Builders of mid-size robot arms need a ready-made joint that they can bolt between two aluminium links and connect with one cable. Today they put motor, gearbox, sensors and drive together themselves, and loose wiring outside the arm wears through. They ask for a hollow planetary joint actuator: motor, reducer, angle sensing and servo drive in one cylinder, with the arm's own cables passing through its middle.

It works in any attitude, indoors in dry air at 0 to 40 °C, and may shed heat into the links. The host cuts the supply for an emergency stop; the arm may then sink. The electronics must be replaceable without opening the gears.

The maker is a precision machine shop that cuts its own gears but can't grind tooth flanks. Tooling must pay back within a year.

| Need | Target or limit |
|---|---|
| Output torque | 74 N m rated, 222 N m peak |
| Output speed | 168°/s at rated torque, 210°/s unloaded |
| Payload | 15 kg on a 0.5 m arm |
| Reduction | 48:1, set by the host's software |
| Supply | 48 V, 288 W |
| Outside | at most 100 mm across, 90 mm long |
| Mass | at most 1.6 kg |
| Cable passage | at least 6 mm |
| Backlash | at most 15 arcmin |
| Output angle | absolute at power-up, steps of 0.001° or finer |
| Works cost | about 450 euros |
| Volume | 1,000 a year |
| Fixed link | 82 mm circle: eight M3 in four pairs 15° wide, four 3 mm dowels |
| Moving link | same end, 1.5 mm proud; 50 mm circle: twelve M4 in six pairs 24° wide, two 3 mm dowels |
| Host plugs | two XT30(2+2), power and CAN, chained; one three-pin 1.25 mm service plug |

The designer's answer:

**What the arm asks of the joint**

15 kg at 0.5 m is 15 × 9.81 × 0.5 = 74 N m. With the axis level, that is torque on the gears. With the axis upright, the same 74 N m tries to tip the output out of its bearing. At 168°/s the output gives 74 × 2.93 = 217 W, so 288 W in leaves 71 W of heat. Through 48:1 the rotor needs 1.54 N m rated and 4.63 N m peak before losses, at up to 1,680 rpm.

**Fitting 48:1 round a hole**

Two stages of 6.93 would be cheaper than three. Even in a 100 mm body, with a last ring gear of 74 mm pitch diameter, the sun shrinks to 12.5 mm and there is room for only three planets. At peak that sun takes 32 N m, or 1.7 kN per tooth contact. At module 0.8 and 10 mm face its roots see 1,710 / (10 × 0.8 × 0.29) = 740 MPa. Three stages of 4, 4 and 3 give the last sun 40 teeth and six planets: 74 / 0.016 / 6 = 770 N per contact, about 300 MPa. The second stage is then the hardest worked, with 642 / (8 × 0.6 × 0.337) = 400 MPa, which case-hardened 16MnCr5 bears.

The first two stages share one tooth set: 24, 24 and 72 teeth, module 0.6. Seven planets are therefore identical, and one long ring gear serves both stages. The cost aim decides that.

Three stages end to end are too long. The first takes 14 mm from back plate to carrier; placed in front of the motor it would make 95.5 mm. So the long ring gear goes through the stator, which is bonded on it. The first stage runs inside the stator and the second through the housing's web, and the joint is 81.5 mm long.

That settles the motor as an outer rotor. An inner rotor would cool better, but its slots and yoke lie outside the air gap. It needs the full 100 mm to reach the 35 mm gap radius that I get in 90 mm, and 1.23 times the cross-section takes 1.56 kg to about 1.9 kg.

**Motor and heat**

The bought stator is 70 mm across with a 14 mm stack. At 41 rpm/V, 1,680 rpm takes 41 V, so 48 V suffices. The torque constant is 0.233 N m/A. If the gears pass 85%, rated torque takes 7.8 A and the winding, taken as 0.56 ohm between phases, makes about 34 W. I don't want that in the gears. The winding's connections are potted into a flat crown, and a silicone pad of 0.35 K/W joins it to the aluminium web: a 12 K step.

The rotor is a 7075 disc with a steel yoke shrunk on it and 42 magnets. It runs in a 6706 bearing in the rear plate and a 6701 in a cap pressed into the long ring gear, 10.4 mm apart. A wave washer preloads them. The 6706 has C4 clearance, because its aluminium journal grows when hot.

**Carrying the arm**

Two ball bearings 7 mm wide with 8 mm between them would take 22 mm where one crossed roller bearing takes 8, and the joint would pass 90 mm. The RA6008 sees 2 × 74 / 0.068 + 0.44 × 147 = 2.24 kN against 8.68 kN static. Its inner ring is bonded on the flange and clamped by a hard race plate. Picked shims set a nip of 0.02 mm on each ring.

Six planet pins carry 222 / 0.024 / 6 = 1.54 kN each at peak. They are held in the flange and, at the far end, in a cage screwed to it.

Flange and output housing are about 65 cm³ together. In steel they would add 0.3 kg and break the mass limit, so both are 7075. The output ring gear stays steel, pressed into the housing with 0.1 mm of interference. Aluminium grows away from it when warm, so four keys back up the press; if it slips they take 148 / 0.036 / 4 = 1.03 kN each. The long ring gear's 69 N m and the stator's 5 N m go into the web through four dowels, 620 N each.

**What the shop can make**

A casting die for each housing would have to be paid for by 1,000 pieces, and every bearing seat would still need turning. I turn and mill the housings, front ring, rear plate, cover and flange, then anodise them. Suns and planets are turned, hobbed, case-hardened and ground on seats, bores and end faces; the flanks stay as hobbed. A hob can't run out against a plate, so the second and third suns are separate from their carriers and pressed in. Ring gears are broached through. Back plates and race plate are laser-cut. Each back plate is reamed together with its carrier, and the two stay a pair.

**Two angles past a cable**

The 7 mm passage rules out a sensor on the axis. Each shaft gets a ring-shaped code disc, read off-axis at a 0.4 mm gap. The centre tube is bonded into the output flange and brings the output's angle to the rear. So one driver board, between the discs, carries both reader chips and the servo drive. Of these the model has only the MOSFETs and sockets so far; the chips are still to be placed. A separate sensor board would cost another board and another cable.

The motor's leads must cross the spinning rotor. They run in a groove of the web and down a channel in the housing wall, behind a sheet guard that clears the rotor by 1.2 mm. They pass a window in the rear plate and end in plugs under the board. The arm's own cables touch the tube, which turns with the output, and the edge of the cover's hole, but nothing fast.

**Building and opening it**

The long ring gear, with its cap, is pressed and screwed into the web, then reamed and dowelled. Stator, leads and guard follow from behind. The rotor is lowered on a mandrel against the magnets' pull, and the rear plate closes the motor with three countersunk screws of its own. The first two carriers drop in from the front, then the output housing, the output stage and the front ring with twelve M2.5 screws. Board, encoder hub and cover come last. To change the board I prop the arm, which nothing holds without its leads, pull the host's plugs, draw the arm's own cables out of the tube, take off the cover, slacken one set screw, pull the hub, undo four screws and unplug the leads. The gears stay shut.

**Check against the brief**

- Rated torque and payload: gears and output bearing hold on paper, but 15 kg alone takes the whole 74 N m, which leaves nothing for the arm's own weight. I ask the buyer whether the 15 kg includes the arm; if not, the rated torque must rise by the arm's share, and with it the 288 W, which 74 N m already uses up. Continuous running is to be tested. The joint's own skin, 0.036 m² at 10 W/m²K, would need a rise of about 200 K to shed 71 W, so the links must take most of it. On poor links the skin could burn a hand, so the driver warns the host by the winding's thermistor in time to set the arm down, and past the limit shorts the phases, so that an arm still raised sinks and doesn't drop. The limit is the lowest reading at which the hottest skin stands at 60 °C, a little under what burns at a brief touch of bare metal; that reading is to be tested. In a room at 40 °C such a skin sheds only 0.036 × 10 × 20 = 7 W, which leaves 64 W to the links.
- Peak torque: to be tested. The motor needs about 23 A with losses; its plugs allow 30 A briefly. The cage passes up to 128 N m to the flange, of which its six M3 screws hold about 55 N m by friction; the pins must carry the rest, 73 / 0.024 / 6 = 510 N each. That bends them, so their stress and that of the flange's 5 mm deep seats are to be worked out before the test.
- Speed: the voltage suffices; to be tested under load.
- Reduction: met, 4 × 4 × 3 = 48.
- Supply: 48 V met; at 85% the gears and winding already take about 290 W, before the driver's own losses, so 288 W needs better gears than that; to be tested. They must pass 91%, since the winding's copper has 1.31 times its cold resistance at 100 °C: that takes 238 + 39 = 277 W and leaves 11 W for the driver and the stator's iron. A thinner grease is to be tried first, and the 0.56 ohm is to be measured.
- Outside: met, 90 × 81.5 mm against 100 × 90.
- Mass: specified at 1,560 g, the sum of the pieces. Leads, grease and the board's small parts come on top, and the limit leaves 40 g for them, so it is to be weighed.
- Cable passage: met, 7 mm against 6.
- Backlash: the flank play gives 0.03/24 + 0.04/14.4/3 + 0.04/14.4/12 = 2.4 mrad, or 8 arcmin. Needle play adds 1 to 2. To be tested, since hardened flanks aren't ground.
- Output angle: once its reader chip is placed, absolute at power-up is met, since the 32 and 31 pole pairs on the output's own disc line up only once a turn; 19 bits is 0.0007° against 0.001°, met for step size; accuracy is to be tested.
- Link faces and host plugs: met. The 82 mm circle has eight M3 in pairs 15° wide and four 3 mm dowel holes; the 50 mm circle has twelve M4 in pairs 24° wide and two dowel holes, and stands 81.5 − 80 = 1.5 mm proud. At the rear are two XT30(2+2) and a three-pin 1.25 mm header. A socket's pins take 15 A steadily, so one chain feeds only two joints at full rated power, and the host must give it a slow 15 A fuse, which passes a short peak, and let only one joint peak at a time. A sheet in the box must say so, and is still to be written.
- Emergency stop: missed. There is no brake, and the arm may sink but not drop. The driver shorts the phases to slow it; to be tested. But shorted phases barely feed the driver, which may let go and drop the load: a capacitor on the board must keep the shorting transistors on until the arm is down. The shorted winding, when cold, brakes with 0.233² / 0.56 = 0.097 N m per rad/s, so the full load sinks at up to 1.54 / 0.097 = 16 rad/s of the rotor, or 19°/s at the output; at 100 °C it is 1.31 times as fast, 25°/s. Half a turn takes over 9 s with a cold winding, and a lighter arm needs longer. At 1,680 rpm, or 176 rad/s, the same brake would give 0.097 × 176 = 17 N m, nearly four times the rotor's peak, unless the winding's inductance holds it down. So the driver must short the phases in pulses until the rotor is slow; that is still to be worked out, and the inductance is to be measured. If the driver draws 1 mA and its supply may sag by 6 V, 10 s alone take 1.7 mF, so the three gates need a hold circuit apart from the driver's chips. That circuit, its draw and from them the capacitor's size have to be worked out, and the time to sink is to be tested. The model that follows has neither circuit nor capacitor; they and the thermistor's limit hold up its release.
- Dry air, 0 to 40 °C: the bearing seals keep grease off the driver, but there is no ingress rating. Temperature is to be tested. In any attitude the crossed rollers hold the arm, and the wave washer's 25 N the rotor; whether the seals also hold the grease with the driver lowest needs a test.
- Board replacement: met, as the gears stay shut, but the arm's own cables must first come out of the tube.
- Works cost: not costed. Before release all parts must be priced against the 450 euros, and the hobs and broaches against a year's payback. Shared fine gears, one board and no casting dies serve it.
- Volume: every process suits 1,000 a year.

The planet pins stand close to the bores of their plates. The nested carriers leave no more room, and the load runs along those edges, not toward them.

design.py (build123d, millimetres) builds the pieces and their assembly, and ends with product, the parts list, where each made piece names the folder of its shop programs. Its other words: bodies: what moves as one, the first standing still; joins: how the copies of a body hold; joints: a tree, each at 0 in the pose drawn; couples: gears, screws, belts and cables; cables: drawn only; order: each copy with the way it comes from, and how far; show: about six seconds of the product at work; planet: wheels on a carrier; yearly: how many are made in a year; spec: the ratings, loads, sizes and flows of such a product; drives: what moves each axis; tools: tool points with their payload; tolerances: datums, sizes and fits that matter, by piece. Part 1 of 3:

FILE: design.py
"""Hollow planetary joint actuator, 48:1: outer-rotor motor, three planetary stages, two encoders and a CAN driver."""

from math import acos, cos, pi, radians, sin, tan

from build123d import *


# ---------------------------------------------------------------- fits and edges
SEAM = 0.3  # chamfer at the outside seams
LEAD = 0.4  # lead-in of seats and spigots
SLIP = 0.04  # play of a spigot, on the diameter
PRESS = 0.03  # interference of a pressed seat, on the diameter
PIN_PRESS = 0.02  # pin holes are reamed so much under size
RING_FIT = 0.01  # a bearing's pressed ring is so much tight, its sliding ring so much loose
PILOT_FIT = 0.02  # the two seats that line up the rotor's bearings: the ring gear's is so much tight, the rear plate's so much loose
NIP = 0.02  # each ring of the output bearing is squeezed so much when its clamp has seated
NEEDLE_PLAY = 0.008  # a planet's bore is G6 over needles that run on an h5 pin
SHRINK = 0.1  # interference of the large seats between steel and aluminium, which must hold when hot
PLUG_GRIP = 0.04  # a plug is so much wider than its shroud
BOND = 0.04  # room for retaining compound, on the diameter
POINT = 140  # carbide drills
PITCH = {2: 0.4, 2.5: 0.45, 3: 0.5, 4: 0.7}
CLEARANCE = {2: 2.4, 2.5: 2.9, 3: 3.4}

# ---------------------------------------------------------------- outside, from the rear face up
BODY_R = 45
LENGTH = 81.5
BORE_D = 7
COVER_H = 13
PLATE_RIM = 2.5
HOUSING_H = 43
UPPER_H = 18
FRONT_H = 3.5
Z_HOUSING = COVER_H + PLATE_RIM
Z_UPPER = Z_HOUSING + HOUSING_H
Z_FRONT = Z_UPPER + UPPER_H
TAB_W, TAB_H, TABS, TAB_ANGLE = 10, 4, 4, 37.5
TAB_GAP, TAB_PLAY = 0.1, 0.15  # under each tab and across it
TAB_BORE, TAB_BACK, TAB_CORNER = 80, 37.5, 2.2  # the notches end short of the gear room
TAB_SEAM_END = 9  # degrees from a tab's middle, where the seam's chamfer runs out

# fixed face: angles count from a tab
FACE_R = 41
FRONT_BORE = 71
FACE_SCREW, FACE_SCREW_L, FACE_THREAD = 2.5, 25, 7
FACE_SINK_D, FACE_SINK = 5, 2.6
FRONT_PLAY = 0.2  # round the output bearing, which the output housing alone seats
FACE_SCREWS = [90 * k + a for k in range(TABS) for a in (22.5, 45, 67.5)]
MOUNT, MOUNT_THREAD, MOUNT_CLEAR = 3, 7, 3.2
MOUNTS = [90 * k + a for k in range(TABS) for a in (-7.5, 7.5)]
DOWEL_D, FACE_DOWEL_DEPTH = 3, 6
FACE_DOWELS = [90 * k + 52.5 for k in range(TABS)]

# output flange: angles count from a planet pin
OUTPUT_ANGLE = 4
FLANGE_D, FLANGE_H = 64, 12
RECESS_D, RECESS_H = 35, 4
FLANGE_HOLE_R, FLANGE_TAP, FLANGE_THREAD = 25, 4, 7
FLANGE_HOLES = [60 * k + 30 + a for k in range(6) for a in (-12, 12)]
FLANGE_DOWELS, FLANGE_DOWEL_DEPTH = [90, 270], 3
Z_FLANGE = LENGTH - FLANGE_H

# rear cover
COVER_CHAMFER, COVER_LIP, COVER_FLOOR, COVER_BORE = 2.5, 2.5, 1.5, 76
COVER_HOLE = 7.4
NOTCH_W, NOTCH_BACK, NOTCH_CORNER = 5, 40, 2.2
REAR_SCREW_R, REAR_SCREW, REAR_SCREW_L, REAR_THREAD = 42.5, 2, 10, 5.8
REAR_SCREWS = [22.5 + 45 * k for k in range(8)]
REAR_DOWEL_D, REAR_DOWEL_L, REAR_DOWEL_ANGLE, REAR_DOWEL_DEPTH = 2, 8, 135, 3  # bonded with retaining compound, so that the housing's thin wall isn't stretched
PORT_Y, PORT_W, PORT_FLARE, PORT_CORNER = 40.2, 19, 30, 2.5  # flat recess round each CAN socket
WINDOW_W, WINDOW_H, WINDOW_CORNER = 15, 5.8, 0.8
PORT_BAY_Y, PORT_BAY_W, BAY_CORNER = 39.1, 21.4, 3.2
SERIAL_ANGLE, SERIAL_PORT_X, SERIAL_PORT_W, SERIAL_WINDOW_W, SERIAL_WINDOW_H = 180, 39.9, 11, 8, 4.6
PORTS = [90, 270, SERIAL_ANGLE]
LEAD_BAY_W, LEAD_BAY_FLOOR = 14, 3.5
HUB_WELL_D, HUB_WELL_FLOOR = 20, 0.85  # under the encoder hub
PLATE_SCREW_R, PLATE_SCREW, PLATE_SCREW_L, PLATE_THREAD, PLATE_SINK_D = 42.2, 2, 6, 4.2, 4.6  # they keep the motor shut when the cover is off
PLATE_SCREWS = [0, 120, 240]

# ---------------------------------------------------------------- bearings: bore, outside, width
CROSS_ROLLER = (60, 76, 8)  # RA6008: 5,680 N dynamic, 8,680 N static
LOWER_BEARING, UPPER_BEARING = (30, 37, 4), (12, 18, 4)  # 6706 and 6701, of the rotor; the 6706 has clearance C4, since its aluminium journal widens the inner ring when hot
TUBE_BEARING = (9, 14, 4.5)  # 679-2RS, in the rotor's nose: its seals keep the grease that runs down the tube off the driver
CROSS_SHOULDER_D, CROSS_SHIM = 70.5, 0.2  # a shim under each ring is picked to that ring's width, to give the nip
OUTER_SHIM, INNER_SHIM = (71, 75.9, CROSS_SHIM), (60.1, 64, CROSS_SHIM)
WAVE_WASHER = (34.5, 36.8, 0.5)  # as fitted; 1.2 free; it bears on the outer ring alone
Z_CROSS_ROLLER = Z_FLANGE + CROSS_SHIM
Z_LOWER_BEARING, Z_UPPER_BEARING = 12.8, 23.2

# ---------------------------------------------------------------- gearing, 4 x 4 x 3
PRESSURE_ANGLE = 20
FINE_M, FINE_SUN, FINE_PLANET, FINE_RING, FINE_THIN = 0.6, 24, 24, 72, 0.02  # stages 1 and 2; each tooth is thinned for backlash
OUT_M, OUT_SUN, OUT_PLANET, OUT_RING, OUT_THIN = 0.8, 40, 20, 80, 0.015  # stage 3
OUT_RING_THIN, OUT_SUN_THIN = OUT_THIN + 0.02, OUT_THIN + 0.01  # its ring gear and sun are cut thinner by the flank play that their press fits take
RING_ADDENDUM = 0.8  # modules; the short tips clear the planets' roots
ROOT_ROUND = 0.18  # modules; the ring gears' roots are rounded over this depth
FINE_ORBIT = FINE_M * (FINE_SUN + FINE_PLANET) / 2
OUT_ORBIT = OUT_M * (OUT_SUN + OUT_PLANET) / 2
FINE_RATIO, OUT_RATIO = 1 + FINE_RING / FINE_SUN, 1 + OUT_RING / OUT_SUN
PLANETS_1, PLANETS_2, PLANETS_3 = 3, 4, 6
FINE_FACE, OUT_FACE = 8, 10
FINE_PIN, FINE_NEEDLE, OUT_PIN, OUT_NEEDLE = 5, 8, 6, 9
PIN_1_L, PIN_2_L, PIN_3_L = 14, 16, 20
SHIM, END_PLAY, TOOTH_BREAK = 0.3, 0.1, 0.2
FINE_SHIM, OUT_SHIM = (5.1, 10, SHIM), (6.1, 12, SHIM)
ROTOR_SHIM = (12.1, 14, SHIM)  # picked to set the gap of the rotor's encoder
HUB_SHIM, HUB_RECESS_D = (11, 17, 1), 17.1  # picked to set the carriers' float; it lies in a recess of the second carrier
THRUST_D = 12.4  # the first two suns end in a ground land as high as a shim, on which the next carrier floats
SIDE = SHIM + END_PLAY  # from a planet's face to its carrier
RUN_GAP = 0.5  # between one carrier and the next
RACE_PLATE_D, RACE_PLATE_BORE, RACE_PLATE_T, RACE_PIN_HOLE = 63.6, 37, 1.5, 6.5
CAGE_D, CAGE_BORE, CAGE_PLATE, POST_BORE, PLANET_SLOT = 62, 38, 3, 42, 18.6
CAGE_SCREW_R, CAGE_SCREW, CAGE_SCREW_L, CAGE_THREAD, CAGE_SINK_D, CAGE_SINK = 27, 3, 16, 5.5, 6, 4
CAGE_SCREWS = [30 + 360 / PLANETS_3 * k for k in range(PLANETS_3)]
CAGE_H = CAGE_PLATE + OUT_FACE + 2 * SIDE
PIN_3_DEPTH = 5
CARRIER_D, BACK_PLATE_T = 40, 2
BACK_1_BORE, BACK_2_BORE = 20.6, 17.6  # round the bearing cap's boss, and round the second sun
POST_H, FINE_SLOT = FINE_FACE + 2 * SIDE, 16.4  # the back plates are pressed home on posts between the planets
CARRIER_1_T, CARRIER_2_T = [pin - POST_H - BACK_PLATE_T for pin in (PIN_1_L, PIN_2_L)]  # the pins end flush on both sides
POST_1_D, SCALLOP = 24, (25.5, 13)  # first carrier; a scallop's distance from the axis, and its radius
CARRIER_2_D, POST_2_BORE = 37, 26  # second carrier: it reaches into the cage's bore
POST_DOWEL_R, POST_DOWEL_L = 16.5, 6  # through these the back plate bears the far ends of the pins, which carry 1.3 kN each at peak torque
POST_DOWELS = [45 + 90 * k for k in range(PLANETS_2)]
SPLINE_D, SPLINE_BORE = 14.4, 13.6  # the second sun's teeth, cut down, drive the first carrier
HUB_D, HUB_STEP, HUB_BORE, HUB_FLOOR, HEX_AF, HEX_TURNED, HEX_CORNER = 22, 3.5, 15, 3, 19, 21.4, 0.8
SUN_BORE, SHANK_D, COLLAR_D = 9.8, 12, 14  # the upper bearing is pressed home on the first sun's collar
DRIVE_AF, DRIVE_TURNED, DRIVE_L, DRIVE_SOCKET_D, DRIVE_PILOT = 11, 11.8, 3, 11.9, 10.8  # the hexagon by which the rotor drives the first sun
Z_RACE_PLATE = Z_FLANGE - RACE_PLATE_T
Z_CAGE = Z_RACE_PLATE - CAGE_H
Z_PLANET_3 = Z_CAGE + CAGE_PLATE + SIDE
Z_SUN_3 = Z_CAGE + CAGE_PLATE - RUN_GAP
Z_CARRIER_2 = Z_SUN_3 - CARRIER_2_T
Z_PLANET_2 = Z_CARRIER_2 - SIDE - FINE_FACE
Z_BACK_2 = Z_PLANET_2 - SIDE - BACK_PLATE_T
Z_CARRIER_1 = Z_BACK_2 - RUN_GAP - CARRIER_1_T
Z_PLANET_1 = Z_CARRIER_1 - SIDE - FINE_FACE
Z_BACK_1 = Z_PLANET_1 - SIDE - BACK_PLATE_T
Z_SUN_1 = 15.8
SUN_1_H = Z_PLANET_1 + FINE_FACE + SHIM - Z_SUN_1
SUN_1_TEETH = Z_PLANET_1 - SIDE - Z_SUN_1  # where its teeth begin
SUN_2_H = Z_PLANET_2 + FINE_FACE + SHIM - Z_CARRIER_1
SUN_3_H = Z_PLANET_3 + OUT_FACE - Z_SUN_3
CARRIER_2_H = Z_FLANGE - SIDE - Z_CARRIER_2

# ring gears and their seats
OUT_RING_D, OUT_RING_H, OUT_RING_PILOT = 72, 11.2, 2
OUT_RING_TAPER = (0.3, 1.5)  # on the radius and along it: the keys have entered before the ring is tight
KEY_R, KEY_L = 36.5, 8  # the housing's grooves reach round the keys
KEYS = [90 * k + 360 / OUT_RING / 2 for k in range(4)]  # each behind a tooth
OUT_RING_TURN = 31.5  # from a tab: the keys lie between two screws
KEY_SEATS = [OUT_RING_TURN + a for a in KEYS]
Z_OUT_RING = Z_UPPER - OUT_RING_PILOT
Z_WEB, WEB_T, WEB_BORE, WEB_ROOM_D = 42.6, 5.9, 50.4, 70
RING_FLANGE_D, RING_FLANGE_T, RING_COLLAR, RING_PILOT = 69, 2, 1, 3.5
RING_DOWEL_R, RING_DOWEL_L = 30, 6  # pressed flush with the flange; tight in it and in the web, so that all four share the ring gear's torque
RING_SCREW_R, RING_SCREW, RING_SCREW_L = 28, 2.5, 6
RING_DOWELS = [90 * k for k in range(4)]
RING_SCREWS = [a + b for a in RING_DOWELS for b in (30, 60)]
Z_LONG_RING = 23
LONG_RING_H = Z_WEB + WEB_T + RING_FLANGE_T + RING_COLLAR - Z_LONG_RING
CAP_D, CAP_RIM, CAP_BOSS_D, CAP_LIP_D, CAP_LIP = 45.5, 2.5, 19.6, 16.4, 0.8
HOUSING_BORE, HOUSING_RELIEF, HOUSING_LAND, RELIEF_RAMP = 80.6, 85, 7.5, 5
REAR_DOWEL_R = (HOUSING_BORE / 2 + BODY_R) / 2  # in the middle of the wall

# ---------------------------------------------------------------- motor
SLOTS, POLES = 36, 42
STATOR_D, STATOR_BORE, STACK, Z_STACK = 70, 49, 14, 24
STATOR_YOKE, TOOTH_W, SHOE_W, SHOE_T = 2, 2.4, 4.6, 1.1
COIL_W, COIL_END, COIL_FROM, COIL_TO = 4.4, 2.5, 27, 33.6
CROWN_H, CROWN_SUNK = 1.8, 0.5  # the delta's connections, potted flat on top of the coils
STATOR_PAD, STATOR_PAD_GAP = (54, 67, 1.5), 11  # 3 W/m K, squeezed to 1.2 between crown and web: 0.35 K/W from the winding to the housing
AIR_GAP, MAGNET_T, MAGNET_W = 0.5, 2, 4.4
COMB_H, COMB_SLOT = 1.5, 4.5  # teeth on the disc's rim space the magnets
YOKE_D, YOKE_H = 77.6, 17.5
YOKE_BORE = STATOR_D + 2 * (AIR_GAP + MAGNET_T)
Z_YOKE = Z_STACK + STACK - YOKE_H
Z_DISC, DISC_T, DISC_RELIEF, DISC_RIM_BORE, DISC_BOSS_D, ROTOR_SHOULDER_D = 18, 2, 0.25, 72, 17, 32
SPOKES, SPOKE_W, SPOKE_FROM, SPOKE_TO, SPOKE_CORNER = 6, 5, 20, 33, 3.2

# the leads cross the rotor in a groove of the web and run down a channel in the wall, all the way behind a guard; sizes along and across their way
LEAD_ANGLE = 45
CHANNEL_R, CHANNEL_W, CHANNEL_ARC = 37.4, 12.4, 24  # its round ends clear the chucks of drill, tap and driver at the guard's screws
PLUG_WAY_R, PLUG_WAY_W, PLUG_WAY_ARC = 38.8, 9, 12  # through the rear plate
PLUG_WAY_TO = PLUG_WAY_R + PLUG_WAY_W / 2
GROOVE_FROM, GROOVE_TO, GROOVE_W, GROOVE_H, GROOVE_CORNER = 27.5, 43.2, 10, 4.1, 4.2
BLOCK_TO, BLOCK_PLAY = 33.3, 0.2  # the winding's lead block stands in the groove, and so clocks the stator
GUARD_T, GUARD_W, GUARD_X, GUARD_EDGE_R, Z_GUARD = 0.8, 21, 40, 35.3, 17.5
GUARD_SCREW, GUARD_SCREW_L, GUARD_THREAD = 2, 4, 3.8
GUARD_SCREWS = [(CHANNEL_R * cos(radians(a)), CHANNEL_R * sin(radians(a))) for a in (-CHANNEL_ARC / 2, CHANNEL_ARC / 2)]
PHASE_WIRE, SENSOR_WIRE, WIRE_X, WIRE_BEND, Z_LEAD = 1.8, 0.7, 42.2, 5.5, 45.3
PHASE_WIRES_Y, SENSOR_WIRES_Y = (1.2, -0.7, -2.6), (2.7, 3.5)

# ---------------------------------------------------------------- centre tube
TUBE_HEAD_D, TUBE_HEAD_H, TUBE_HEAD_ROUND, TUBE_MOUTH = 15, 2.5, 1, 1.5
TUBE_SEAT_D, TUBE_D, Z_TUBE, Z_TUBE_SHANK = 10, 9.2, 1.2, 16.5
TUBE_LEAD, TUBE_LEAD_ANGLE, TUBE_FLAT = 0.8, 15, 0.3
TUBE_H = LENGTH - RECESS_H + TUBE_HEAD_H - Z_TUBE

# ---------------------------------------------------------------- rear plate and driver
Z_BOARD, BOARD_T, BOARD_D, BOARD_HOLE = 8.1, 1.6, 75.4, 11.4
Z_PLATE = Z_BOARD + BOARD_T
BOARD_SCREW, BOARD_SCREW_L, BOARD_SCREW_HOLE = 2, 5, 2.2
BOARD_SCREWS = [(x * 15, y * 31.5) for x in (1, -1) for y in (1, -1)]
TONGUE_W, TONGUE_R = 18, 38.7  # one over each outside socket
FOOT_H, FOOT_BORE, FOOT_GAP_X, FOOT_GAP_Y = 1.8, 65, 23, 58  # four feet carry the board and pilot the cover
PLATE_FLOOR, PLATE_SPIGOT, PLATE_POCKET_D, PLATE_HUB_D = 2, 1.5, 73, 42
FET = (6, 5, 1)
FET_X, FET_PITCH = 23, 5.9
FETS = [(FET_X, FET_PITCH * (k - 2.5)) for k in range(6)]
PAD, PAD_CORNER, PAD_SEAT, PAD_ROOM = (7, 36, 1.5), 1.8, 0.4, 0.4  # squeezed to 1.2

CODE_DISC, READ_R, CHIP_H, READ_GAP = (16, 29.5, 1.4), 11.24, 0.9, 0.4  # bore, outside, height; the rear plate and the lower bearing pass over it
Z_ROTOR = Z_PLATE + CHIP_H + READ_GAP
Z_OUTPUT_DISC = Z_BOARD - CHIP_H - READ_GAP - CODE_DISC[2]
ENCODER_HUB_D, ENCODER_NECK_D = 19, 10.6  # the hub's neck reaches through the board to the tube's bearing, which sets the output disc's gap
SET_SCREW, SET_SCREW_L, SET_SCREW_ANGLE = 2, 5, 210  # with it the disc comes off the tube, and frees board and output stage

# XT30PW(2+2)-M: power pins at 5 pitch, CAN pins at 2, and two anchor legs 10 ahead of the power legs
SOCKET_W, SOCKET_H, SOCKET_L, SOCKET_WALL, SOCKET_DEPTH, SOCKET_Y = 14.4, 5.2, 9, 0.6, 6.5, 38.9
POWER_PINS, POWER_PIN_D, POWER_LEG_D, POWER_LEG = (-0.8, 4.2), 2, 1.7, 13.1
CAN_PIN_X, CAN_PITCH, CAN_PIN_D, CAN_LEGS = -4.7, 2, 0.7, (12.1, 14.3)
ANCHOR_D, ANCHOR_AHEAD, SOCKET_ANCHORS = 0.8, 10, 15.5
PIN_SETBACK, LEG_TIP, LEG_PLAY = 0.8, 0.6, 0.2
Z_SOCKET = Z_BOARD - SOCKET_H / 2
# MR30PW-M and its plug: three phases at 3.5 pitch, and two anchor legs; it looks toward +y, and its leads have a free run of 35
PHASE_W, PHASE_L, PHASE_PLUG_L, PHASE_PITCH, PHASE_LEG, PHASE_ANCHORS, PHASE_AT = 11.5, 9, 8.5, 3.5, 13.2, 13, (22, -8.8)
# PicoBlade 53261, 1.25 mm right-angle headers with two hold-down tabs: width, depth, height
SERIAL_HEADER, SENSOR_HEADER, HEADER_PITCH, HEADER_TAB = (5.5, 4.2, 3.4), (4.3, 4.2, 3.4), 1.25, (2.6, 1.6, 0.3)
SENSOR_AT, SENSOR_PLUG_L = (21, 4.5), 2  # along and across the leads' way

FROM_BELOW = (Align.CENTER, Align.CENTER, Align.MIN)
FROM_ABOVE = (Align.CENTER, Align.CENTER, Align.MAX)


# ---------------------------------------------------------------- shared features
def polar(r, angle):
    return r * cos(radians(angle)), r * sin(radians(angle))


def circle_of(r, angles, z=0, under=False):
    """Places on a hole circle; under: the holes are entered from below."""
    return [Location((*polar(r, a), z), (180 if under else 0, 0, 0)) for a in angles]


def on_lead_way(x, y):
    """A place or a direction, given along and across the way of the motor's leads."""
    at = Vector(x, y).rotate(Axis.Z, LEAD_ANGLE)
    return at.X, at.Y


def spaced(count, start=0):
    return [start + 360 / count * k for k in range(count)]


def half_section(*corners):
    """The (r, z) outline of a turned piece; a third number is the chamfer at that corner."""
    points = []
    for k, (r, z, *size) in enumerate(corners):
        for other in (corners[k - 1], corners[(k + 1) % len(corners)]) if size else ():
            way = Vector(other[0] - r, other[1] - z).normalized() * size[0]
            points.append((r + way.X, z + way.Y))
        if not size:
            points.append((r, z))
    return points


def section_face(points):
    with BuildSketch(Plane.XZ) as section:
        Polygon(*points, align=None)
    return section.sketch


def sleeve(bore, outside, height, edge=0):
    """Half section of a plain ring."""
    broken = (edge,) if edge else ()
    return half_section((bore / 2, 0, *broken), (outside / 2, 0, *broken), (outside / 2, height, *broken), (bore / 2, height, *broken))


def point_length(d):
    return d / 2 / tan(radians(POINT / 2))


def tap_drill(d, thread):
    """Diameter and full depth of the hole under a blind thread."""
    return d - PITCH[d], thread + 2 * PITCH[d]


def ream_drill(d, depth):
    """Diameter and full depth of the hole under a blind reamed seat."""
    return round(d - 0.1, 1), depth + 0.6


def blind_hole(d, depth, drilled, mouth):
    """A tapped or reamed hole along -z, with its chamfered mouth and the drill's point under it."""
    core, deep = drilled(d, depth)
    with BuildPart() as hole:
        revolve(section_face([(0, 0), (mouth / 2, 0), (d / 2, (d - mouth) / 2), (d / 2, -depth), (core / 2, -depth), (core / 2, -deep), (0, -deep - point_length(core))]), Axis.Z)
    return hole.part


def mouth_of(d):
    return round(d * 1.2, 1) if d in PITCH else d + 0.5


def tapped_hole(d, thread):
    return blind_hole(d, thread, tap_drill, mouth_of(d))


def reamed_hole(d, depth):
    return blind_hole(d, depth, ream_drill, d + 0.5)


def press_hole(d, depth):
    """A hole along -z for a pressed pin, with its lead-in."""
    r, mouth = (d - PIN_PRESS) / 2, d / 2 + 0.25
    with BuildPart() as hole:
        revolve(section_face([(0, 0), (mouth, 0), (r, r - mouth), (r, -depth), (0, -depth)]), Axis.Z)
    return hole.part


def half_tooth(module, teeth, thin, r):
    """Half the angle that an involute tooth fills at radius r, in degrees."""
    involute = lambda a: tan(a) - a
    pressure = radians(PRESSURE_ANGLE)
    base = module * teeth / 2 * cos(pressure)
    return ((pi / 2 - thin / module) / teeth + involute(pressure) - involute(acos(min(1, base / r)))) * 180 / pi


def tip_r(module, teeth):
    return module * (teeth / 2 + 1)


def ring_tip_r(module, teeth):
    return module * (teeth / 2 - RING_ADDENDUM)


def ring_root_r(module, teeth):
    return module * (teeth / 2 + 1.25)


def toothed(module, teeth, thin, root, foot, tip, crown=0):
    """Involute outline with a tooth on +x: flanks from foot to tip, an arc through root between them, and tips that rise by crown."""
    flank = [(r, half_tooth(module, teeth, thin, r)) for r in (foot, (foot + tip) / 2, tip)]
    step = 360 / teeth
    arcs = [[(r, -half) for r, half in flank], [(tip, -flank[2][1]), (tip + crown, 0), flank[2]], flank[::-1], [flank[0], (root, step / 2), (foot, step - flank[0][1])]]
    return Face(Wire([Edge.make_three_point_arc(*[polar(r, a + turn) for r, turn in arc]) for a in spaced(teeth) for arc in arcs]))


def gear_outline(module, teeth, thin):
    """Hobbed teeth; they stand a little past the blank, whose turned rim gives the tips."""
    pitch_r = module * teeth / 2
    foot = max(pitch_r * cos(radians(PRESSURE_ANGLE)), pitch_r - 0.85 * module)
    return toothed(module, teeth, thin, pitch_r - 1.25 * module, foot, tip_r(module, teeth) + 0.1)


def ring_outline(module, teeth, thin):
    """What the broach takes out of a ring gear; a gap lies on +x."""
    inside = ring_tip_r(module, teeth) - 0.1
    return toothed(module, teeth, -thin, inside, inside, ring_root_r(module, teeth) - ROOT_ROUND * module, ROOT_ROUND * module)


def rounded_box(x0, y0, x1, y1, corner):
    with BuildSketch() as outline:
        with Locations(((x0 + x1) / 2, (y0 + y1) / 2)):
            RectangleRounded(x1 - x0, y1 - y0, corner)
    return outline.sketch


def arc_slot(r, width, arc):
    """A curved slot about +x."""
    with BuildSketch() as outline:
        SlotArc(Edge.make_three_point_arc(*[polar(r, side * arc / 2) for side in (-1, 0, 1)]), width)
    return outline.sketch


def channel_outline(width=CHANNEL_W):
    return arc_slot(CHANNEL_R, width, CHANNEL_ARC)


def plug_way_outline():
    return arc_slot(PLUG_WAY_R, PLUG_WAY_W, PLUG_WAY_ARC)


def groove_outline(play=0):
    return rounded_box(GROOVE_FROM + play, play - GROOVE_W / 2, GROOVE_TO - play, GROOVE_W / 2 - play, GROOVE_CORNER - play)


# ---------------------------------------------------------------- rear cover
COVER_SECTION = half_section(
    (COVER_HOLE / 2, 0, 0.2), (BODY_R, 0, COVER_CHAMFER), (BODY_R, COVER_H, SEAM), (COVER_BORE / 2, COVER_H, LEAD),
    (COVER_BORE / 2, COVER_FLOOR), (HUB_WELL_D / 2, COVER_FLOOR, SEAM), (HUB_WELL_D / 2, HUB_WELL_FLOOR), (COVER_HOLE / 2, HUB_WELL_FLOOR))
NOTCH_H = COVER_H - COVER_LIP
Z_SERIAL = Z_BOARD - SERIAL_HEADER[2] / 2


def notch_outline():
    return rounded_box(NOTCH_BACK, -NOTCH_W / 2, BODY_R + 6, NOTCH_W / 2, NOTCH_CORNER)


def port_outline(floor, width):
    """The flared recess in front of a socket, on +x."""
    reach = 10
    wide = width / 2 + reach * tan(radians(PORT_FLARE))
    with BuildSketch() as outline:
        Polygon((floor, -width / 2), (floor + reach, -wide), (floor + reach, wide), (floor, width / 2), align=None)
        fillet(outline.vertices().group_by(Axis.X)[0], PORT_CORNER)
    return outline.sketch


def bay_outline(reach, width):
    """A bay in the cover's wall, on +x."""
    return rounded_box(COVER_BORE / 2 - 9, -width / 2, reach, width / 2, BAY_CORNER)


def make_rear_cover():
    with BuildPart() as cover:
        revolve(section_face(COVER_SECTION), Axis.Z)
        with BuildSketch(Plane.XY.offset(COVER_FLOOR)):
            for angle in PORTS:
                add(bay_outline(PORT_BAY_Y, PORT_BAY_W), rotation=angle)
        extrude(amount=COVER_H, mode=Mode.SUBTRACT)
        with BuildSketch(Plane.XY.offset(LEAD_BAY_FLOOR)):
            add(bay_outline(PLUG_WAY_TO, LEAD_BAY_W), rotation=LEAD_ANGLE)
        extrude(amount=COVER_H, mode=Mode.SUBTRACT)
        with BuildSketch():
            with PolarLocations(0, len(REAR_SCREWS), REAR_SCREWS[0]):
                add(notch_outline())
            with PolarLocations(0, 2, 90):
                add(port_outline(PORT_Y, PORT_W))
            add(port_outline(SERIAL_PORT_X, SERIAL_PORT_W), rotation=SERIAL_ANGLE)
        extrude(amount=NOTCH_H, mode=Mode.SUBTRACT)
        with BuildSketch(Plane.XZ.offset(PORT_Y), Plane.XZ.offset(-PORT_Y)):
            with Locations((0, Z_SOCKET)):
                RectangleRounded(WINDOW_W, WINDOW_H, WINDOW_CORNER)
        extrude(amount=PORT_Y - COVER_BORE / 2, both=True, mode=Mode.SUBTRACT)
        with BuildSketch(Plane.YZ.offset(-COVER_BORE / 2)):
            with Locations((0, Z_SERIAL)):
                RectangleRounded(SERIAL_WINDOW_W, SERIAL_WINDOW_H, WINDOW_CORNER)
        extrude(amount=-BODY_R, mode=Mode.SUBTRACT)
        with Locations(*circle_of(REAR_SCREW_R, REAR_SCREWS, COVER_H)):
            Hole(CLEARANCE[REAR_SCREW] / 2)
        with Locations(*circle_of(REAR_DOWEL_R, [REAR_DOWEL_ANGLE], COVER_H)):
            add(reamed_hole(REAR_DOWEL_D + SLIP, REAR_DOWEL_DEPTH), mode=Mode.SUBTRACT)
    return cover.part


# ---------------------------------------------------------------- rear plate; z = 0 on the board
PLATE_UNDER, PLATE_TOP = COVER_H - Z_PLATE, Z_HOUSING - Z_PLATE
PLATE_SEAT, PLATE_SEAT_R = Z_LOWER_BEARING - WAVE_WASHER[2] - Z_PLATE, (LOWER_BEARING[1] + RING_FIT) / 2
PLATE_H, PLATE_SPIGOT_R = PLATE_TOP + PLATE_SPIGOT, (HOUSING_BORE - PILOT_FIT) / 2
PLATE_SECTION = half_section(
    (FOOT_BORE / 2, 0), ((COVER_BORE - SLIP) / 2, 0, LEAD), ((COVER_BORE - SLIP) / 2, PLATE_UNDER), (BODY_R, PLATE_UNDER, SEAM), (BODY_R, PLATE_TOP, SEAM),
    (PLATE_SPIGOT_R, PLATE_TOP), (PLATE_SPIGOT_R, PLATE_H, SEAM), (PLATE_SEAT_R, PLATE_H, LEAD), (PLATE_SEAT_R, PLATE_SEAT), (WAVE_WASHER[0] / 2, PLATE_SEAT),
    (WAVE_WASHER[0] / 2, FOOT_H, 0.2), (FOOT_BORE / 2, FOOT_H))


def pad_seat_outline():
    x, y = PAD[0] / 2 + PAD_ROOM, PAD[1] / 2 + PAD_ROOM
    return rounded_box(FET_X - x, -y, FET_X + x, y, PAD_CORNER + PAD_ROOM)


def make_rear_plate():
    with BuildPart() as plate:
        revolve(section_face(PLATE_SECTION), Axis.Z)
        with BuildSketch(Plane.XY.offset(FOOT_H + PLATE_FLOOR)):
            Circle(PLATE_POCKET_D / 2)
            Circle(PLATE_HUB_D / 2, mode=Mode.SUBTRACT)
        extrude(amount=PLATE_H, mode=Mode.SUBTRACT)
        with BuildSketch():
            Rectangle(FOOT_GAP_X, 2 * BODY_R)
            Rectangle(2 * BODY_R, FOOT_GAP_Y)
        extrude(amount=FOOT_H, mode=Mode.SUBTRACT)
        extrude(pad_seat_outline(), amount=FOOT_H + PAD_SEAT, mode=Mode.SUBTRACT)
        with BuildSketch():
            add(plug_way_outline(), rotation=LEAD_ANGLE)
        extrude(amount=PLATE_H, mode=Mode.SUBTRACT)
        with Locations(*circle_of(REAR_SCREW_R, REAR_SCREWS)):
            Hole(CLEARANCE[REAR_SCREW] / 2)
        with Locations(*circle_of(REAR_DOWEL_R, [REAR_DOWEL_ANGLE])):
            Hole((REAR_DOWEL_D + SLIP) / 2)
        with Locations(*circle_of(PLATE_SCREW_R, PLATE_SCREWS, PLATE_UNDER, under=True)):
            CounterSinkHole(CLEARANCE[PLATE_SCREW] / 2, PLATE_SINK_D / 2, counter_sink_angle=90)
        with Locations(*BOARD_SCREWS):
            Hole(BOARD_SCREW / 2)
    return plate.part


# ---------------------------------------------------------------- main housing
WEB_UNDER = Z_WEB - Z_HOUSING
HOUSING_SECTION = half_section(
    (HOUSING_BORE / 2, 0, LEAD), (BODY_R, 0, SEAM), (BODY_R, HOUSING_H, SEAM), ((OUT_RING_D + SHRINK + SLIP) / 2, HOUSING_H, SEAM),
    ((OUT_RING_D + SHRINK + SLIP) / 2, HOUSING_H - OUT_RING_PILOT - TAB_GAP), (WEB_ROOM_D / 2, HOUSING_H - OUT_RING_PILOT - TAB_GAP),
    (WEB_ROOM_D / 2, WEB_UNDER + WEB_T), (WEB_BORE / 2, WEB_UNDER + WEB_T, LEAD), (WEB_BORE / 2, WEB_UNDER + PAD_SEAT, SEAM),
    (STATOR_PAD[1] / 2 + PAD_ROOM, WEB_UNDER + PAD_SEAT), (STATOR_PAD[1] / 2 + PAD_ROOM, WEB_UNDER), (HOUSING_RELIEF / 2, WEB_UNDER),
    (HOUSING_RELIEF / 2, HOUSING_LAND + RELIEF_RAMP), (HOUSING_BORE / 2, HOUSING_LAND))


def tab_notch_outline():
    return rounded_box(TAB_BACK, -TAB_W / 2, BODY_R + 6, TAB_W / 2, TAB_CORNER)


def make_main_housing():
    with BuildPart() as housing:
        revolve(section_face(HOUSING_SECTION), Axis.Z)
        with BuildSketch(Plane.XY.offset(HOUSING_H)):
            with PolarLocations(0, TABS, TAB_ANGLE):
                add(tab_notch_outline())
        extrude(amount=-TAB_H, mode=Mode.SUBTRACT)
        with BuildSketch():
            add(channel_outline(), rotation=LEAD_ANGLE)
        extrude(amount=WEB_UNDER, mode=Mode.SUBTRACT)
        with BuildSketch(Plane.XY.offset(WEB_UNDER)):
            add(groove_outline(), rotation=LEAD_ANGLE)
        extrude(amount=GROOVE_H, mode=Mode.SUBTRACT)
        with Locations(*[Location((*on_lead_way(x, y), WEB_UNDER), (180, 0, 0)) for x, y in GUARD_SCREWS]):
            add(tapped_hole(GUARD_SCREW, GUARD_THREAD), mode=Mode.SUBTRACT)
        with Locations(*circle_of(FACE_R, [TAB_ANGLE + a for a in FACE_SCREWS], HOUSING_H)):
            add(tapped_hole(FACE_SCREW, FACE_THREAD), mode=Mode.SUBTRACT)
        with Locations(*circle_of(RING_SCREW_R, RING_SCREWS)):
            Hole(RING_SCREW / 2)
        with Locations(*circle_of(RING_DOWEL_R, RING_DOWELS)):
            Hole((DOWEL_D - PIN_PRESS) / 2)
        with Locations(*circle_of(PLATE_SCREW_R, PLATE_SCREWS, under=True)):
            add(tapped_hole(PLATE_SCREW, PLATE_THREAD), mode=Mode.SUBTRACT)
        with Locations(*circle_of(REAR_SCREW_R, REAR_SCREWS, under=True)):
            add(tapped_hole(REAR_SCREW, REAR_THREAD), mode=Mode.SUBTRACT)
        with Locations(*circle_of(REAR_DOWEL_R, [REAR_DOWEL_ANGLE], under=True)):
            add(reamed_hole(REAR_DOWEL_D + BOND, REAR_DOWEL_DEPTH), mode=Mode.SUBTRACT)
    return housing.part


# ---------------------------------------------------------------- output housing; z = 0 on the main housing, a tab on +x
TAB_L = TAB_H - TAB_GAP
UPPER_SEAT, UPPER_SEAT_R = Z_FLANGE - Z_UPPER, (CROSS_ROLLER[1] + RING_FIT) / 2
UPPER_SECTION = half_section(
    (OUT_RING_D / 2, 0, SEAM), (TAB_BORE / 2, 0), (TAB_BORE / 2, -TAB_L, LEAD), (BODY_R, -TAB_L, SEAM), (BODY_R, UPPER_H, SEAM), (UPPER_SEAT_R, UPPER_H, LEAD), (UPPER_SEAT_R, UPPER_SEAT),
    (CROSS_SHOULDER_D / 2, UPPER_SEAT), (CROSS_SHOULDER_D / 2, OUT_RING_H - OUT_RING_PILOT), (OUT_RING_D / 2, OUT_RING_H - OUT_RING_PILOT))


def make_output_housing():
    with BuildPart() as housing:
        revolve(section_face(UPPER_SECTION), Axis.Z)
        with BuildSketch():
            Circle(BODY_R + 1)
            with PolarLocations(FACE_R, TABS):
                Rectangle(2 * TAB_W, TAB_W - TAB_PLAY, mode=Mode.SUBTRACT)
        extrude(amount=-TAB_H, mode=Mode.SUBTRACT)
        for angle in spaced(TABS, TAB_SEAM_END):
            with BuildSketch(Plane.XZ.rotated((0, 0, angle))):
                Polygon((BODY_R - 2 * SEAM, -SEAM), (BODY_R + SEAM, -SEAM), (BODY_R + SEAM, 2 * SEAM), align=None)
            revolve(axis=Axis.Z, revolution_arc=360 / TABS - 2 * TAB_SEAM_END, mode=Mode.SUBTRACT)
        with Locations(*circle_of(KEY_R, KEY_SEATS)):
            Cylinder((DOWEL_D + BOND) / 2, KEY_L, align=FROM_BELOW, mode=Mode.SUBTRACT)
        with Locations(*circle_of(FACE_R, FACE_SCREWS)):
            Hole(CLEARANCE[FACE_SCREW] / 2)
        with Locations(*circle_of(FACE_R, MOUNTS, UPPER_H)):
            add(tapped_hole(MOUNT, MOUNT_THREAD), mode=Mode.SUBTRACT)
        with Locations(*circle_of(FACE_R, FACE_DOWELS, UPPER_H)):
            add(reamed_hole(DOWEL_D, FACE_DOWEL_DEPTH), mode=Mode.SUBTRACT)
    return housing.part


# ---------------------------------------------------------------- front ring
FRONT_SEAT, FRONT_SEAT_R = Z_CROSS_ROLLER + CROSS_ROLLER[2] - NIP - Z_FRONT, (CROSS_ROLLER[1] + FRONT_PLAY) / 2
FRONT_SECTION = half_section((FRONT_SEAT_R, 0, 0.2), (BODY_R, 0, 0.2), (BODY_R, FRONT_H, SEAM), (FRONT_BORE / 2, FRONT_H, SEAM), (FRONT_BORE / 2, FRONT_SEAT), (FRONT_SEAT_R, FRONT_SEAT))


def make_front_ring():
    """The mounting face. It lies flat on its housing; gauge pins in the dowel holes line the two up while the screws are tightened."""
    with BuildPart() as ring:
        revolve(section_face(FRONT_SECTION), Axis.Z)
        with Locations(*circle_of(FACE_R, FACE_SCREWS, FRONT_H)):
            CounterBoreHole(CLEARANCE[FACE_SCREW] / 2, FACE_SINK_D / 2, FACE_SINK)
        with Locations(*circle_of(FACE_R, MOUNTS, FRONT_H)):
            Hole(MOUNT_CLEAR / 2)
        with Locations(*circle_of(FACE_R, FACE_DOWELS, FRONT_H)):
            Hole(DOWEL_D / 2)
    return ring.part


# ---------------------------------------------------------------- output carrier: flange, race plate, cage and tube
FLANGE_SEAT, FLANGE_SEAT_R = CROSS_SHIM + CROSS_ROLLER[2] - NIP, (CROSS_ROLLER[0] - BOND / 2) / 2
FLANGE_SECTION = half_section(
    (TUBE_SEAT_D / 2, 0, SEAM), (FLANGE_SEAT_R, 0, LEAD), (FLANGE_SEAT_R, FLANGE_SEAT), (FLANGE_D / 2, FLANGE_SEAT), (FLANGE_D / 2, FLANGE_H, LEAD),
    (RECESS_D / 2, FLANGE_H, LEAD), (RECESS_D / 2, FLANGE_H - RECESS_H), (TUBE_SEAT_D / 2, FLANGE_H - RECESS_H, LEAD))


def make_output_flange():
    with BuildPart() as flange:
        revolve(section_face(FLANGE_SECTION), Axis.Z)
        with Locations(*circle_of(FLANGE_HOLE_R, FLANGE_HOLES, FLANGE_H)):
            add(tapped_hole(FLANGE_TAP, FLANGE_THREAD), mode=Mode.SUBTRACT)
        with Locations(*circle_of(FLANGE_HOLE_R, FLANGE_DOWELS, FLANGE_H)):
            add(reamed_hole(DOWEL_D, FLANGE_DOWEL_DEPTH), mode=Mode.SUBTRACT)
        with Locations(*circle_of(OUT_ORBIT, spaced(PLANETS_3), under=True)):
            add(reamed_hole(OUT_PIN - PIN_PRESS, PIN_3_DEPTH), mode=Mode.SUBTRACT)
        with Locations(*circle_of(CAGE_SCREW_R, CAGE_SCREWS, under=True)):
            add(tapped_hole(CAGE_SCREW, CAGE_THREAD), mode=Mode.SUBTRACT)
    return flange.part


def make_race_plate():
    """Hard spring steel: it clamps the crossed roller bearing's inner ring, and takes the planets' shims."""
    with BuildPart() as plate:
        with BuildSketch():
            Circle(RACE_PLATE_D / 2)
            Circle(RACE_PLATE_BORE / 2, mode=Mode.SUBTRACT)
            with PolarLocations(OUT_ORBIT, PLANETS_3):
                Circle(RACE_PIN_HOLE / 2, mode=Mode.SUBTRACT)
            with PolarLocations(CAGE_SCREW_R, PLANETS_3, CAGE_SCREWS[0]):
                Circle(CLEARANCE[CAGE_SCREW] / 2, mode=Mode.SUBTRACT)
        extrude(amount=RACE_PLATE_T)
    return plate.part


CAGE_SECTION = half_section((CAGE_BORE / 2, 0, LEAD), (CAGE_D / 2, 0, LEAD), (CAGE_D / 2, CAGE_H, SEAM), (POST_BORE / 2, CAGE_H), (POST_BORE / 2, CAGE_PLATE), (CAGE_BORE / 2, CAGE_PLATE))


def make_output_cage():
    with BuildPart() as cage:
        revolve(section_face(CAGE_SECTION), Axis.Z)
        with Locations((0, 0, CAGE_PLATE)), PolarLocations(OUT_ORBIT, PLANETS_3):
            Box(PLANET_SLOT, PLANET_SLOT, CAGE_H, align=FROM_BELOW, mode=Mode.SUBTRACT)
        with Locations(*circle_of(OUT_ORBIT, spaced(PLANETS_3), CAGE_PLATE)):
            CounterSinkHole((OUT_PIN - PIN_PRESS) / 2, OUT_PIN / 2 + 0.25, counter_sink_angle=90)
        with Locations(*circle_of(CAGE_SCREW_R, CAGE_SCREWS, under=True)):
            CounterBoreHole(CLEARANCE[CAGE_SCREW] / 2, CAGE_SINK_D / 2, CAGE_SINK)
    return cage.part


TUBE_NOSE, ENCODER_HUB_T = Z_TUBE_SHANK - Z_TUBE, Z_OUTPUT_DISC - Z_TUBE
TUBE_SEAT, TUBE_HEAD = Z_FLANGE - Z_TUBE, TUBE_H - TUBE_HEAD_H
TUBE_NOSE_D = TUBE_BEARING[0] - 0.02
TUBE_FLAT_X = TUBE_NOSE_D / 2 - TUBE_FLAT
TUBE_SECTION = half_section(
    (BORE_D / 2, 0, 0.25), (TUBE_NOSE_D / 2 - TUBE_LEAD * tan(radians(TUBE_LEAD_ANGLE)), 0), (TUBE_NOSE_D / 2, TUBE_LEAD), (TUBE_NOSE_D / 2, TUBE_NOSE), (TUBE_D / 2, TUBE_NOSE),
    (TUBE_D / 2, TUBE_SEAT), ((TUBE_SEAT_D - BOND) / 2, TUBE_SEAT + 1), ((TUBE_SEAT_D - BOND) / 2, TUBE_HEAD), (TUBE_HEAD_D / 2, TUBE_HEAD), (TUBE_HEAD_D / 2, TUBE_H), (BORE_D / 2, TUBE_H))


def make_centre_tube():
    with BuildPart() as tube:
        revolve(section_face(TUBE_SECTION), Axis.Z)
        mouth, rim = tube.edges().filter_by(GeomType.CIRCLE).group_by(Axis.Z)[-1].sort_by(SortBy.RADIUS)
        fillet(mouth, TUBE_MOUTH)
        fillet(rim, TUBE_HEAD_ROUND)
        with Locations((TUBE_FLAT_X, 0, 0)):
            Box(TUBE_D, TUBE_D, ENCODER_HUB_T, align=(Align.MIN, Align.CENTER, Align.MIN), mode=Mode.SUBTRACT)
    return tube.part


CODE_SEAT_R, CODE_TOP, ENCODER_HUB_H = (CODE_DISC[0] - BOND) / 2, ENCODER_HUB_T + CODE_DISC[2], Z_ROTOR - END_PLAY - Z_TUBE
ENCODER_HUB_SECTION = half_section(
    (TUBE_BEARING[0] / 2, 0, SEAM), (ENCODER_HUB_D / 2, 0, SEAM), (ENCODER_HUB_D / 2, ENCODER_HUB_T, 0.2), (CODE_SEAT_R, ENCODER_HUB_T), (CODE_SEAT_R, CODE_TOP, SEAM),
    (ENCODER_NECK_D / 2, CODE_TOP), (ENCODER_NECK_D / 2, ENCODER_HUB_H, 0.2), (TUBE_BEARING[0] / 2, ENCODER_HUB_H, 0.2))


def make_encoder_hub():
    with BuildPart() as hub:
        revolve(section_face(ENCODER_HUB_SECTION), Axis.Z)
        with BuildSketch(Plane.YZ):
            with Locations((0, ENCODER_HUB_T / 2)):
                Circle(SET_SCREW / 2)
        extrude(amount=ENCODER_HUB_D, mode=Mode.SUBTRACT)
    return hub.part


# ---------------------------------------------------------------- ring gears
OUT_RING_SEAT_R, OUT_RING_SEAT, KEY_GROOVE_L = (OUT_RING_D + SHRINK) / 2, OUT_RING_H - OUT_RING_TAPER[1], OUT_RING_H - OUT_RING_PILOT + TAB_GAP
OUT_RING_SECTION = half_section(
    (ring_tip_r(OUT_M, OUT_RING), 0, SEAM), (OUT_RING_SEAT_R, 0, LEAD), (OUT_RING_SEAT_R, OUT_RING_SEAT), (OUT_RING_SEAT_R - OUT_RING_TAPER[0], OUT_RING_H), (ring_tip_r(OUT_M, OUT_RING), OUT_RING_H, SEAM))


def make_output_ring_gear():
    with BuildPart() as ring:
        revolve(section_face(OUT_RING_SECTION), Axis.Z)
        extrude(ring_outline(OUT_M, OUT_RING, OUT_RING_THIN), amount=OUT_RING_H, mode=Mode.SUBTRACT)
        with Locations(*circle_of(KEY_R, KEYS, OUT_RING_H)):
            Cylinder((DOWEL_D + BOND) / 2, KEY_GROOVE_L, align=FROM_ABOVE, mode=Mode.SUBTRACT)
    return ring.part


RING_SHOULDER, RING_FLANGE = Z_STACK + STACK - Z_LONG_RING, Z_WEB + WEB_T - Z_LONG_RING
RING_SEAT_R, RING_GUIDE_R, RING_PILOT_R = (STATOR_BORE - BOND) / 2, (WEB_BORE - SLIP) / 2, (WEB_BORE + PILOT_FIT) / 2
LONG_RING_SECTION = half_section(
    (CAP_D / 2, 0, SEAM), (RING_SEAT_R, 0, LEAD), (RING_SEAT_R, RING_SHOULDER), (RING_GUIDE_R, RING_SHOULDER, SEAM), (RING_GUIDE_R, RING_FLANGE - RING_PILOT - LEAD),
    (RING_PILOT_R, RING_FLANGE - RING_PILOT), (RING_PILOT_R, RING_FLANGE, SEAM), (RING_FLANGE_D / 2, RING_FLANGE), (RING_FLANGE_D / 2, RING_FLANGE + RING_FLANGE_T, SEAM),
    (STATOR_BORE / 2, RING_FLANGE + RING_FLANGE_T), (STATOR_BORE / 2, LONG_RING_H, SEAM), (ring_tip_r(FINE_M, FINE_RING), LONG_RING_H, SEAM), (ring_tip_r(FINE_M, FINE_RING), CAP_RIM), (CAP_D / 2, CAP_RIM))

def make_long_ring_gear():
    """Serves the first two stages, and carries the stator."""
    with BuildPart() as ring:
        revolve(section_face(LONG_RING_SECTION), Axis.Z)
        extrude(ring_outline(FINE_M, FINE_RING, FINE_THIN), amount=LONG_RING_H, mode=Mode.SUBTRACT)
        with Locations(*circle_of(RING_SCREW_R, RING_SCREWS)):
            Hole(CLEARANCE[RING_SCREW] / 2)
        with Locations(*circle_of(RING_DOWEL_R, RING_DOWELS, RING_FLANGE + RING_FLANGE_T)):
            add(press_hole(DOWEL_D, RING_FLANGE_T), mode=Mode.SUBTRACT)
    return ring.part


CAP_SEAT, CAP_SEAT_R = Z_UPPER_BEARING + UPPER_BEARING[2] - Z_LONG_RING, (UPPER_BEARING[1] + RING_FIT) / 2
CAP_SECTION = half_section(
    (CAP_SEAT_R, 0, SEAM), ((CAP_D + PRESS) / 2, 0, 0.2), ((CAP_D + PRESS) / 2, CAP_RIM, SEAM),
    (CAP_BOSS_D / 2, CAP_RIM), (CAP_BOSS_D / 2, CAP_SEAT + CAP_LIP, 0.5), (CAP_LIP_D / 2, CAP_SEAT + CAP_LIP), (CAP_LIP_D / 2, CAP_SEAT), (CAP_SEAT_R, CAP_SEAT))


def make_bearing_cap():
    with BuildPart() as cap:
        revolve(section_face(CAP_SECTION), Axis.Z)
    return cap.part


# ---------------------------------------------------------------- suns, planets and carriers
FINE_SUN_R, FINE_PLANET_R, OUT_SUN_R, OUT_PLANET_R = tip_r(FINE_M, FINE_SUN), tip_r(FINE_M, FINE_PLANET), tip_r(OUT_M, OUT_SUN), tip_r(OUT_M, OUT_PLANET)
SUN_1_COLLAR = Z_UPPER_BEARING + UPPER_BEARING[2] - Z_SUN_1


def thrust_end(height):
    """The top of a fine sun's half section."""
    return (FINE_SUN_R, height - SHIM, TOOTH_BREAK), (THRUST_D / 2, height - SHIM), (THRUST_D / 2, height), (SUN_BORE / 2, height, SEAM)


SUN_1_SECTION = half_section(
    (SUN_BORE / 2, 0, 0.2), (DRIVE_TURNED / 2, 0, LEAD), (DRIVE_TURNED / 2, DRIVE_L), ((SHANK_D + RING_FIT) / 2, DRIVE_L + LEAD), ((SHANK_D + RING_FIT) / 2, SUN_1_COLLAR),
    (COLLAR_D / 2, SUN_1_COLLAR), (COLLAR_D / 2, SUN_1_TEETH), (FINE_SUN_R, SUN_1_TEETH, TOOTH_BREAK), *thrust_end(SUN_1_H))
SUN_2_SECTION = half_section(
    (SUN_BORE / 2, 0, 0.2), ((SPLINE_D + PRESS) / 2, 0, TOOTH_BREAK), ((SPLINE_D + PRESS) / 2, CARRIER_1_T), (FINE_SUN_R, CARRIER_1_T), *thrust_end(SUN_2_H))
HEX_PILOT = HEX_AF + 0.5
SUN_3_SECTION = half_section(
    (HUB_D / 2, 0, LEAD), (OUT_SUN_R, 0, TOOTH_BREAK), (OUT_SUN_R, SUN_3_H, TOOTH_BREAK), (HEX_PILOT / 2, SUN_3_H, SEAM), (HEX_PILOT / 2, HUB_STEP + LEAD), (HUB_D / 2, HUB_STEP + LEAD, LEAD))
FINE_PLANET_SECTION = sleeve(FINE_NEEDLE + NEEDLE_PLAY, 2 * FINE_PLANET_R, FINE_FACE, TOOTH_BREAK)
OUT_PLANET_SECTION = sleeve(OUT_NEEDLE + NEEDLE_PLAY, 2 * OUT_PLANET_R, OUT_FACE, TOOTH_BREAK)


def hobbed(blank, module, teeth, thin):
    with BuildPart() as gear:
        revolve(section_face(blank), Axis.Z)
        extrude(gear_outline(module, teeth, thin), amount=max(z for r, z in blank) + 1, both=True, mode=Mode.INTERSECT)
    return gear.part


def make_first_sun():
    with BuildPart() as sun:
        add(hobbed(SUN_1_SECTION, FINE_M, FINE_SUN, FINE_THIN))
        with BuildSketch():
            Circle(SHANK_D)
            RegularPolygon(DRIVE_AF / 2, 6, major_radius=False, mode=Mode.SUBTRACT)
        extrude(amount=DRIVE_L, mode=Mode.SUBTRACT)
    return sun.part


def make_second_sun():
    # apart from its carrier, so that the hob runs out
    return hobbed(SUN_2_SECTION, FINE_M, FINE_SUN, FINE_THIN)


def make_third_sun():
    # apart from its carrier, so that the hob runs out
    with BuildPart() as sun:
        add(hobbed(SUN_3_SECTION, OUT_M, OUT_SUN, OUT_SUN_THIN))
        with BuildSketch() as socket:
            RegularPolygon(HEX_AF / 2, 6, major_radius=False)
            fillet(socket.vertices(), HEX_CORNER)
        extrude(amount=SUN_3_H, mode=Mode.SUBTRACT)
    return sun.part


def make_fine_planet():
    """Serves the first two stages."""
    return hobbed(FINE_PLANET_SECTION, FINE_M, FINE_PLANET, FINE_THIN)


def make_output_planet():
    return hobbed(OUT_PLANET_SECTION, OUT_M, OUT_PLANET, OUT_THIN)


CARRIER_1_SECTION = half_section(
    (SPLINE_BORE / 2, 0, 0.2), (BACK_1_BORE / 2, 0), (BACK_1_BORE / 2, -POST_H, 0.2), (POST_1_D / 2, -POST_H, 0.2), (POST_1_D / 2, 0),
    (CARRIER_D / 2, 0, 0.2), (CARRIER_D / 2, CARRIER_1_T, 0.2), (SPLINE_BORE / 2, CARRIER_1_T, 0.2))
CARRIER_2_RIM, HUB_RECESS = Z_CAGE - RUN_GAP - Z_CARRIER_2, CARRIER_2_H + SHIM - HUB_SHIM[2]
CARRIER_2_SECTION = half_section(
    (SUN_BORE / 2, 0, 0.2), (POST_2_BORE / 2, 0), (POST_2_BORE / 2, -POST_H, 0.2), (CARRIER_D / 2, -POST_H, 0.2), (CARRIER_D / 2, CARRIER_2_RIM, 0.2), (CARRIER_2_D / 2, CARRIER_2_RIM),
    (CARRIER_2_D / 2, CARRIER_2_T, 0.2), ((HUB_D + PRESS) / 2, CARRIER_2_T), ((HUB_D + PRESS) / 2, CARRIER_2_T + HUB_STEP, 0.2), (HEX_TURNED / 2, CARRIER_2_T + HUB_STEP),
    (HEX_TURNED / 2, CARRIER_2_H, LEAD), (HUB_RECESS_D / 2, CARRIER_2_H, 0.2), (HUB_RECESS_D / 2, HUB_RECESS), (HUB_BORE / 2, HUB_RECESS), (HUB_BORE / 2, HUB_FLOOR), (SUN_BORE / 2, HUB_FLOOR, LEAD))


def planet_slots(planets):
    with BuildSketch() as slots:
        with PolarLocations(0, planets):
            Rectangle(CARRIER_D, FINE_SLOT, align=(Align.MIN, Align.CENTER))
    return slots.sketch


def scallops():
    with BuildSketch() as circles:
        with PolarLocations(SCALLOP[0], PLANETS_1, 180 / PLANETS_1):
            Circle(SCALLOP[1])
    return circles.sketch
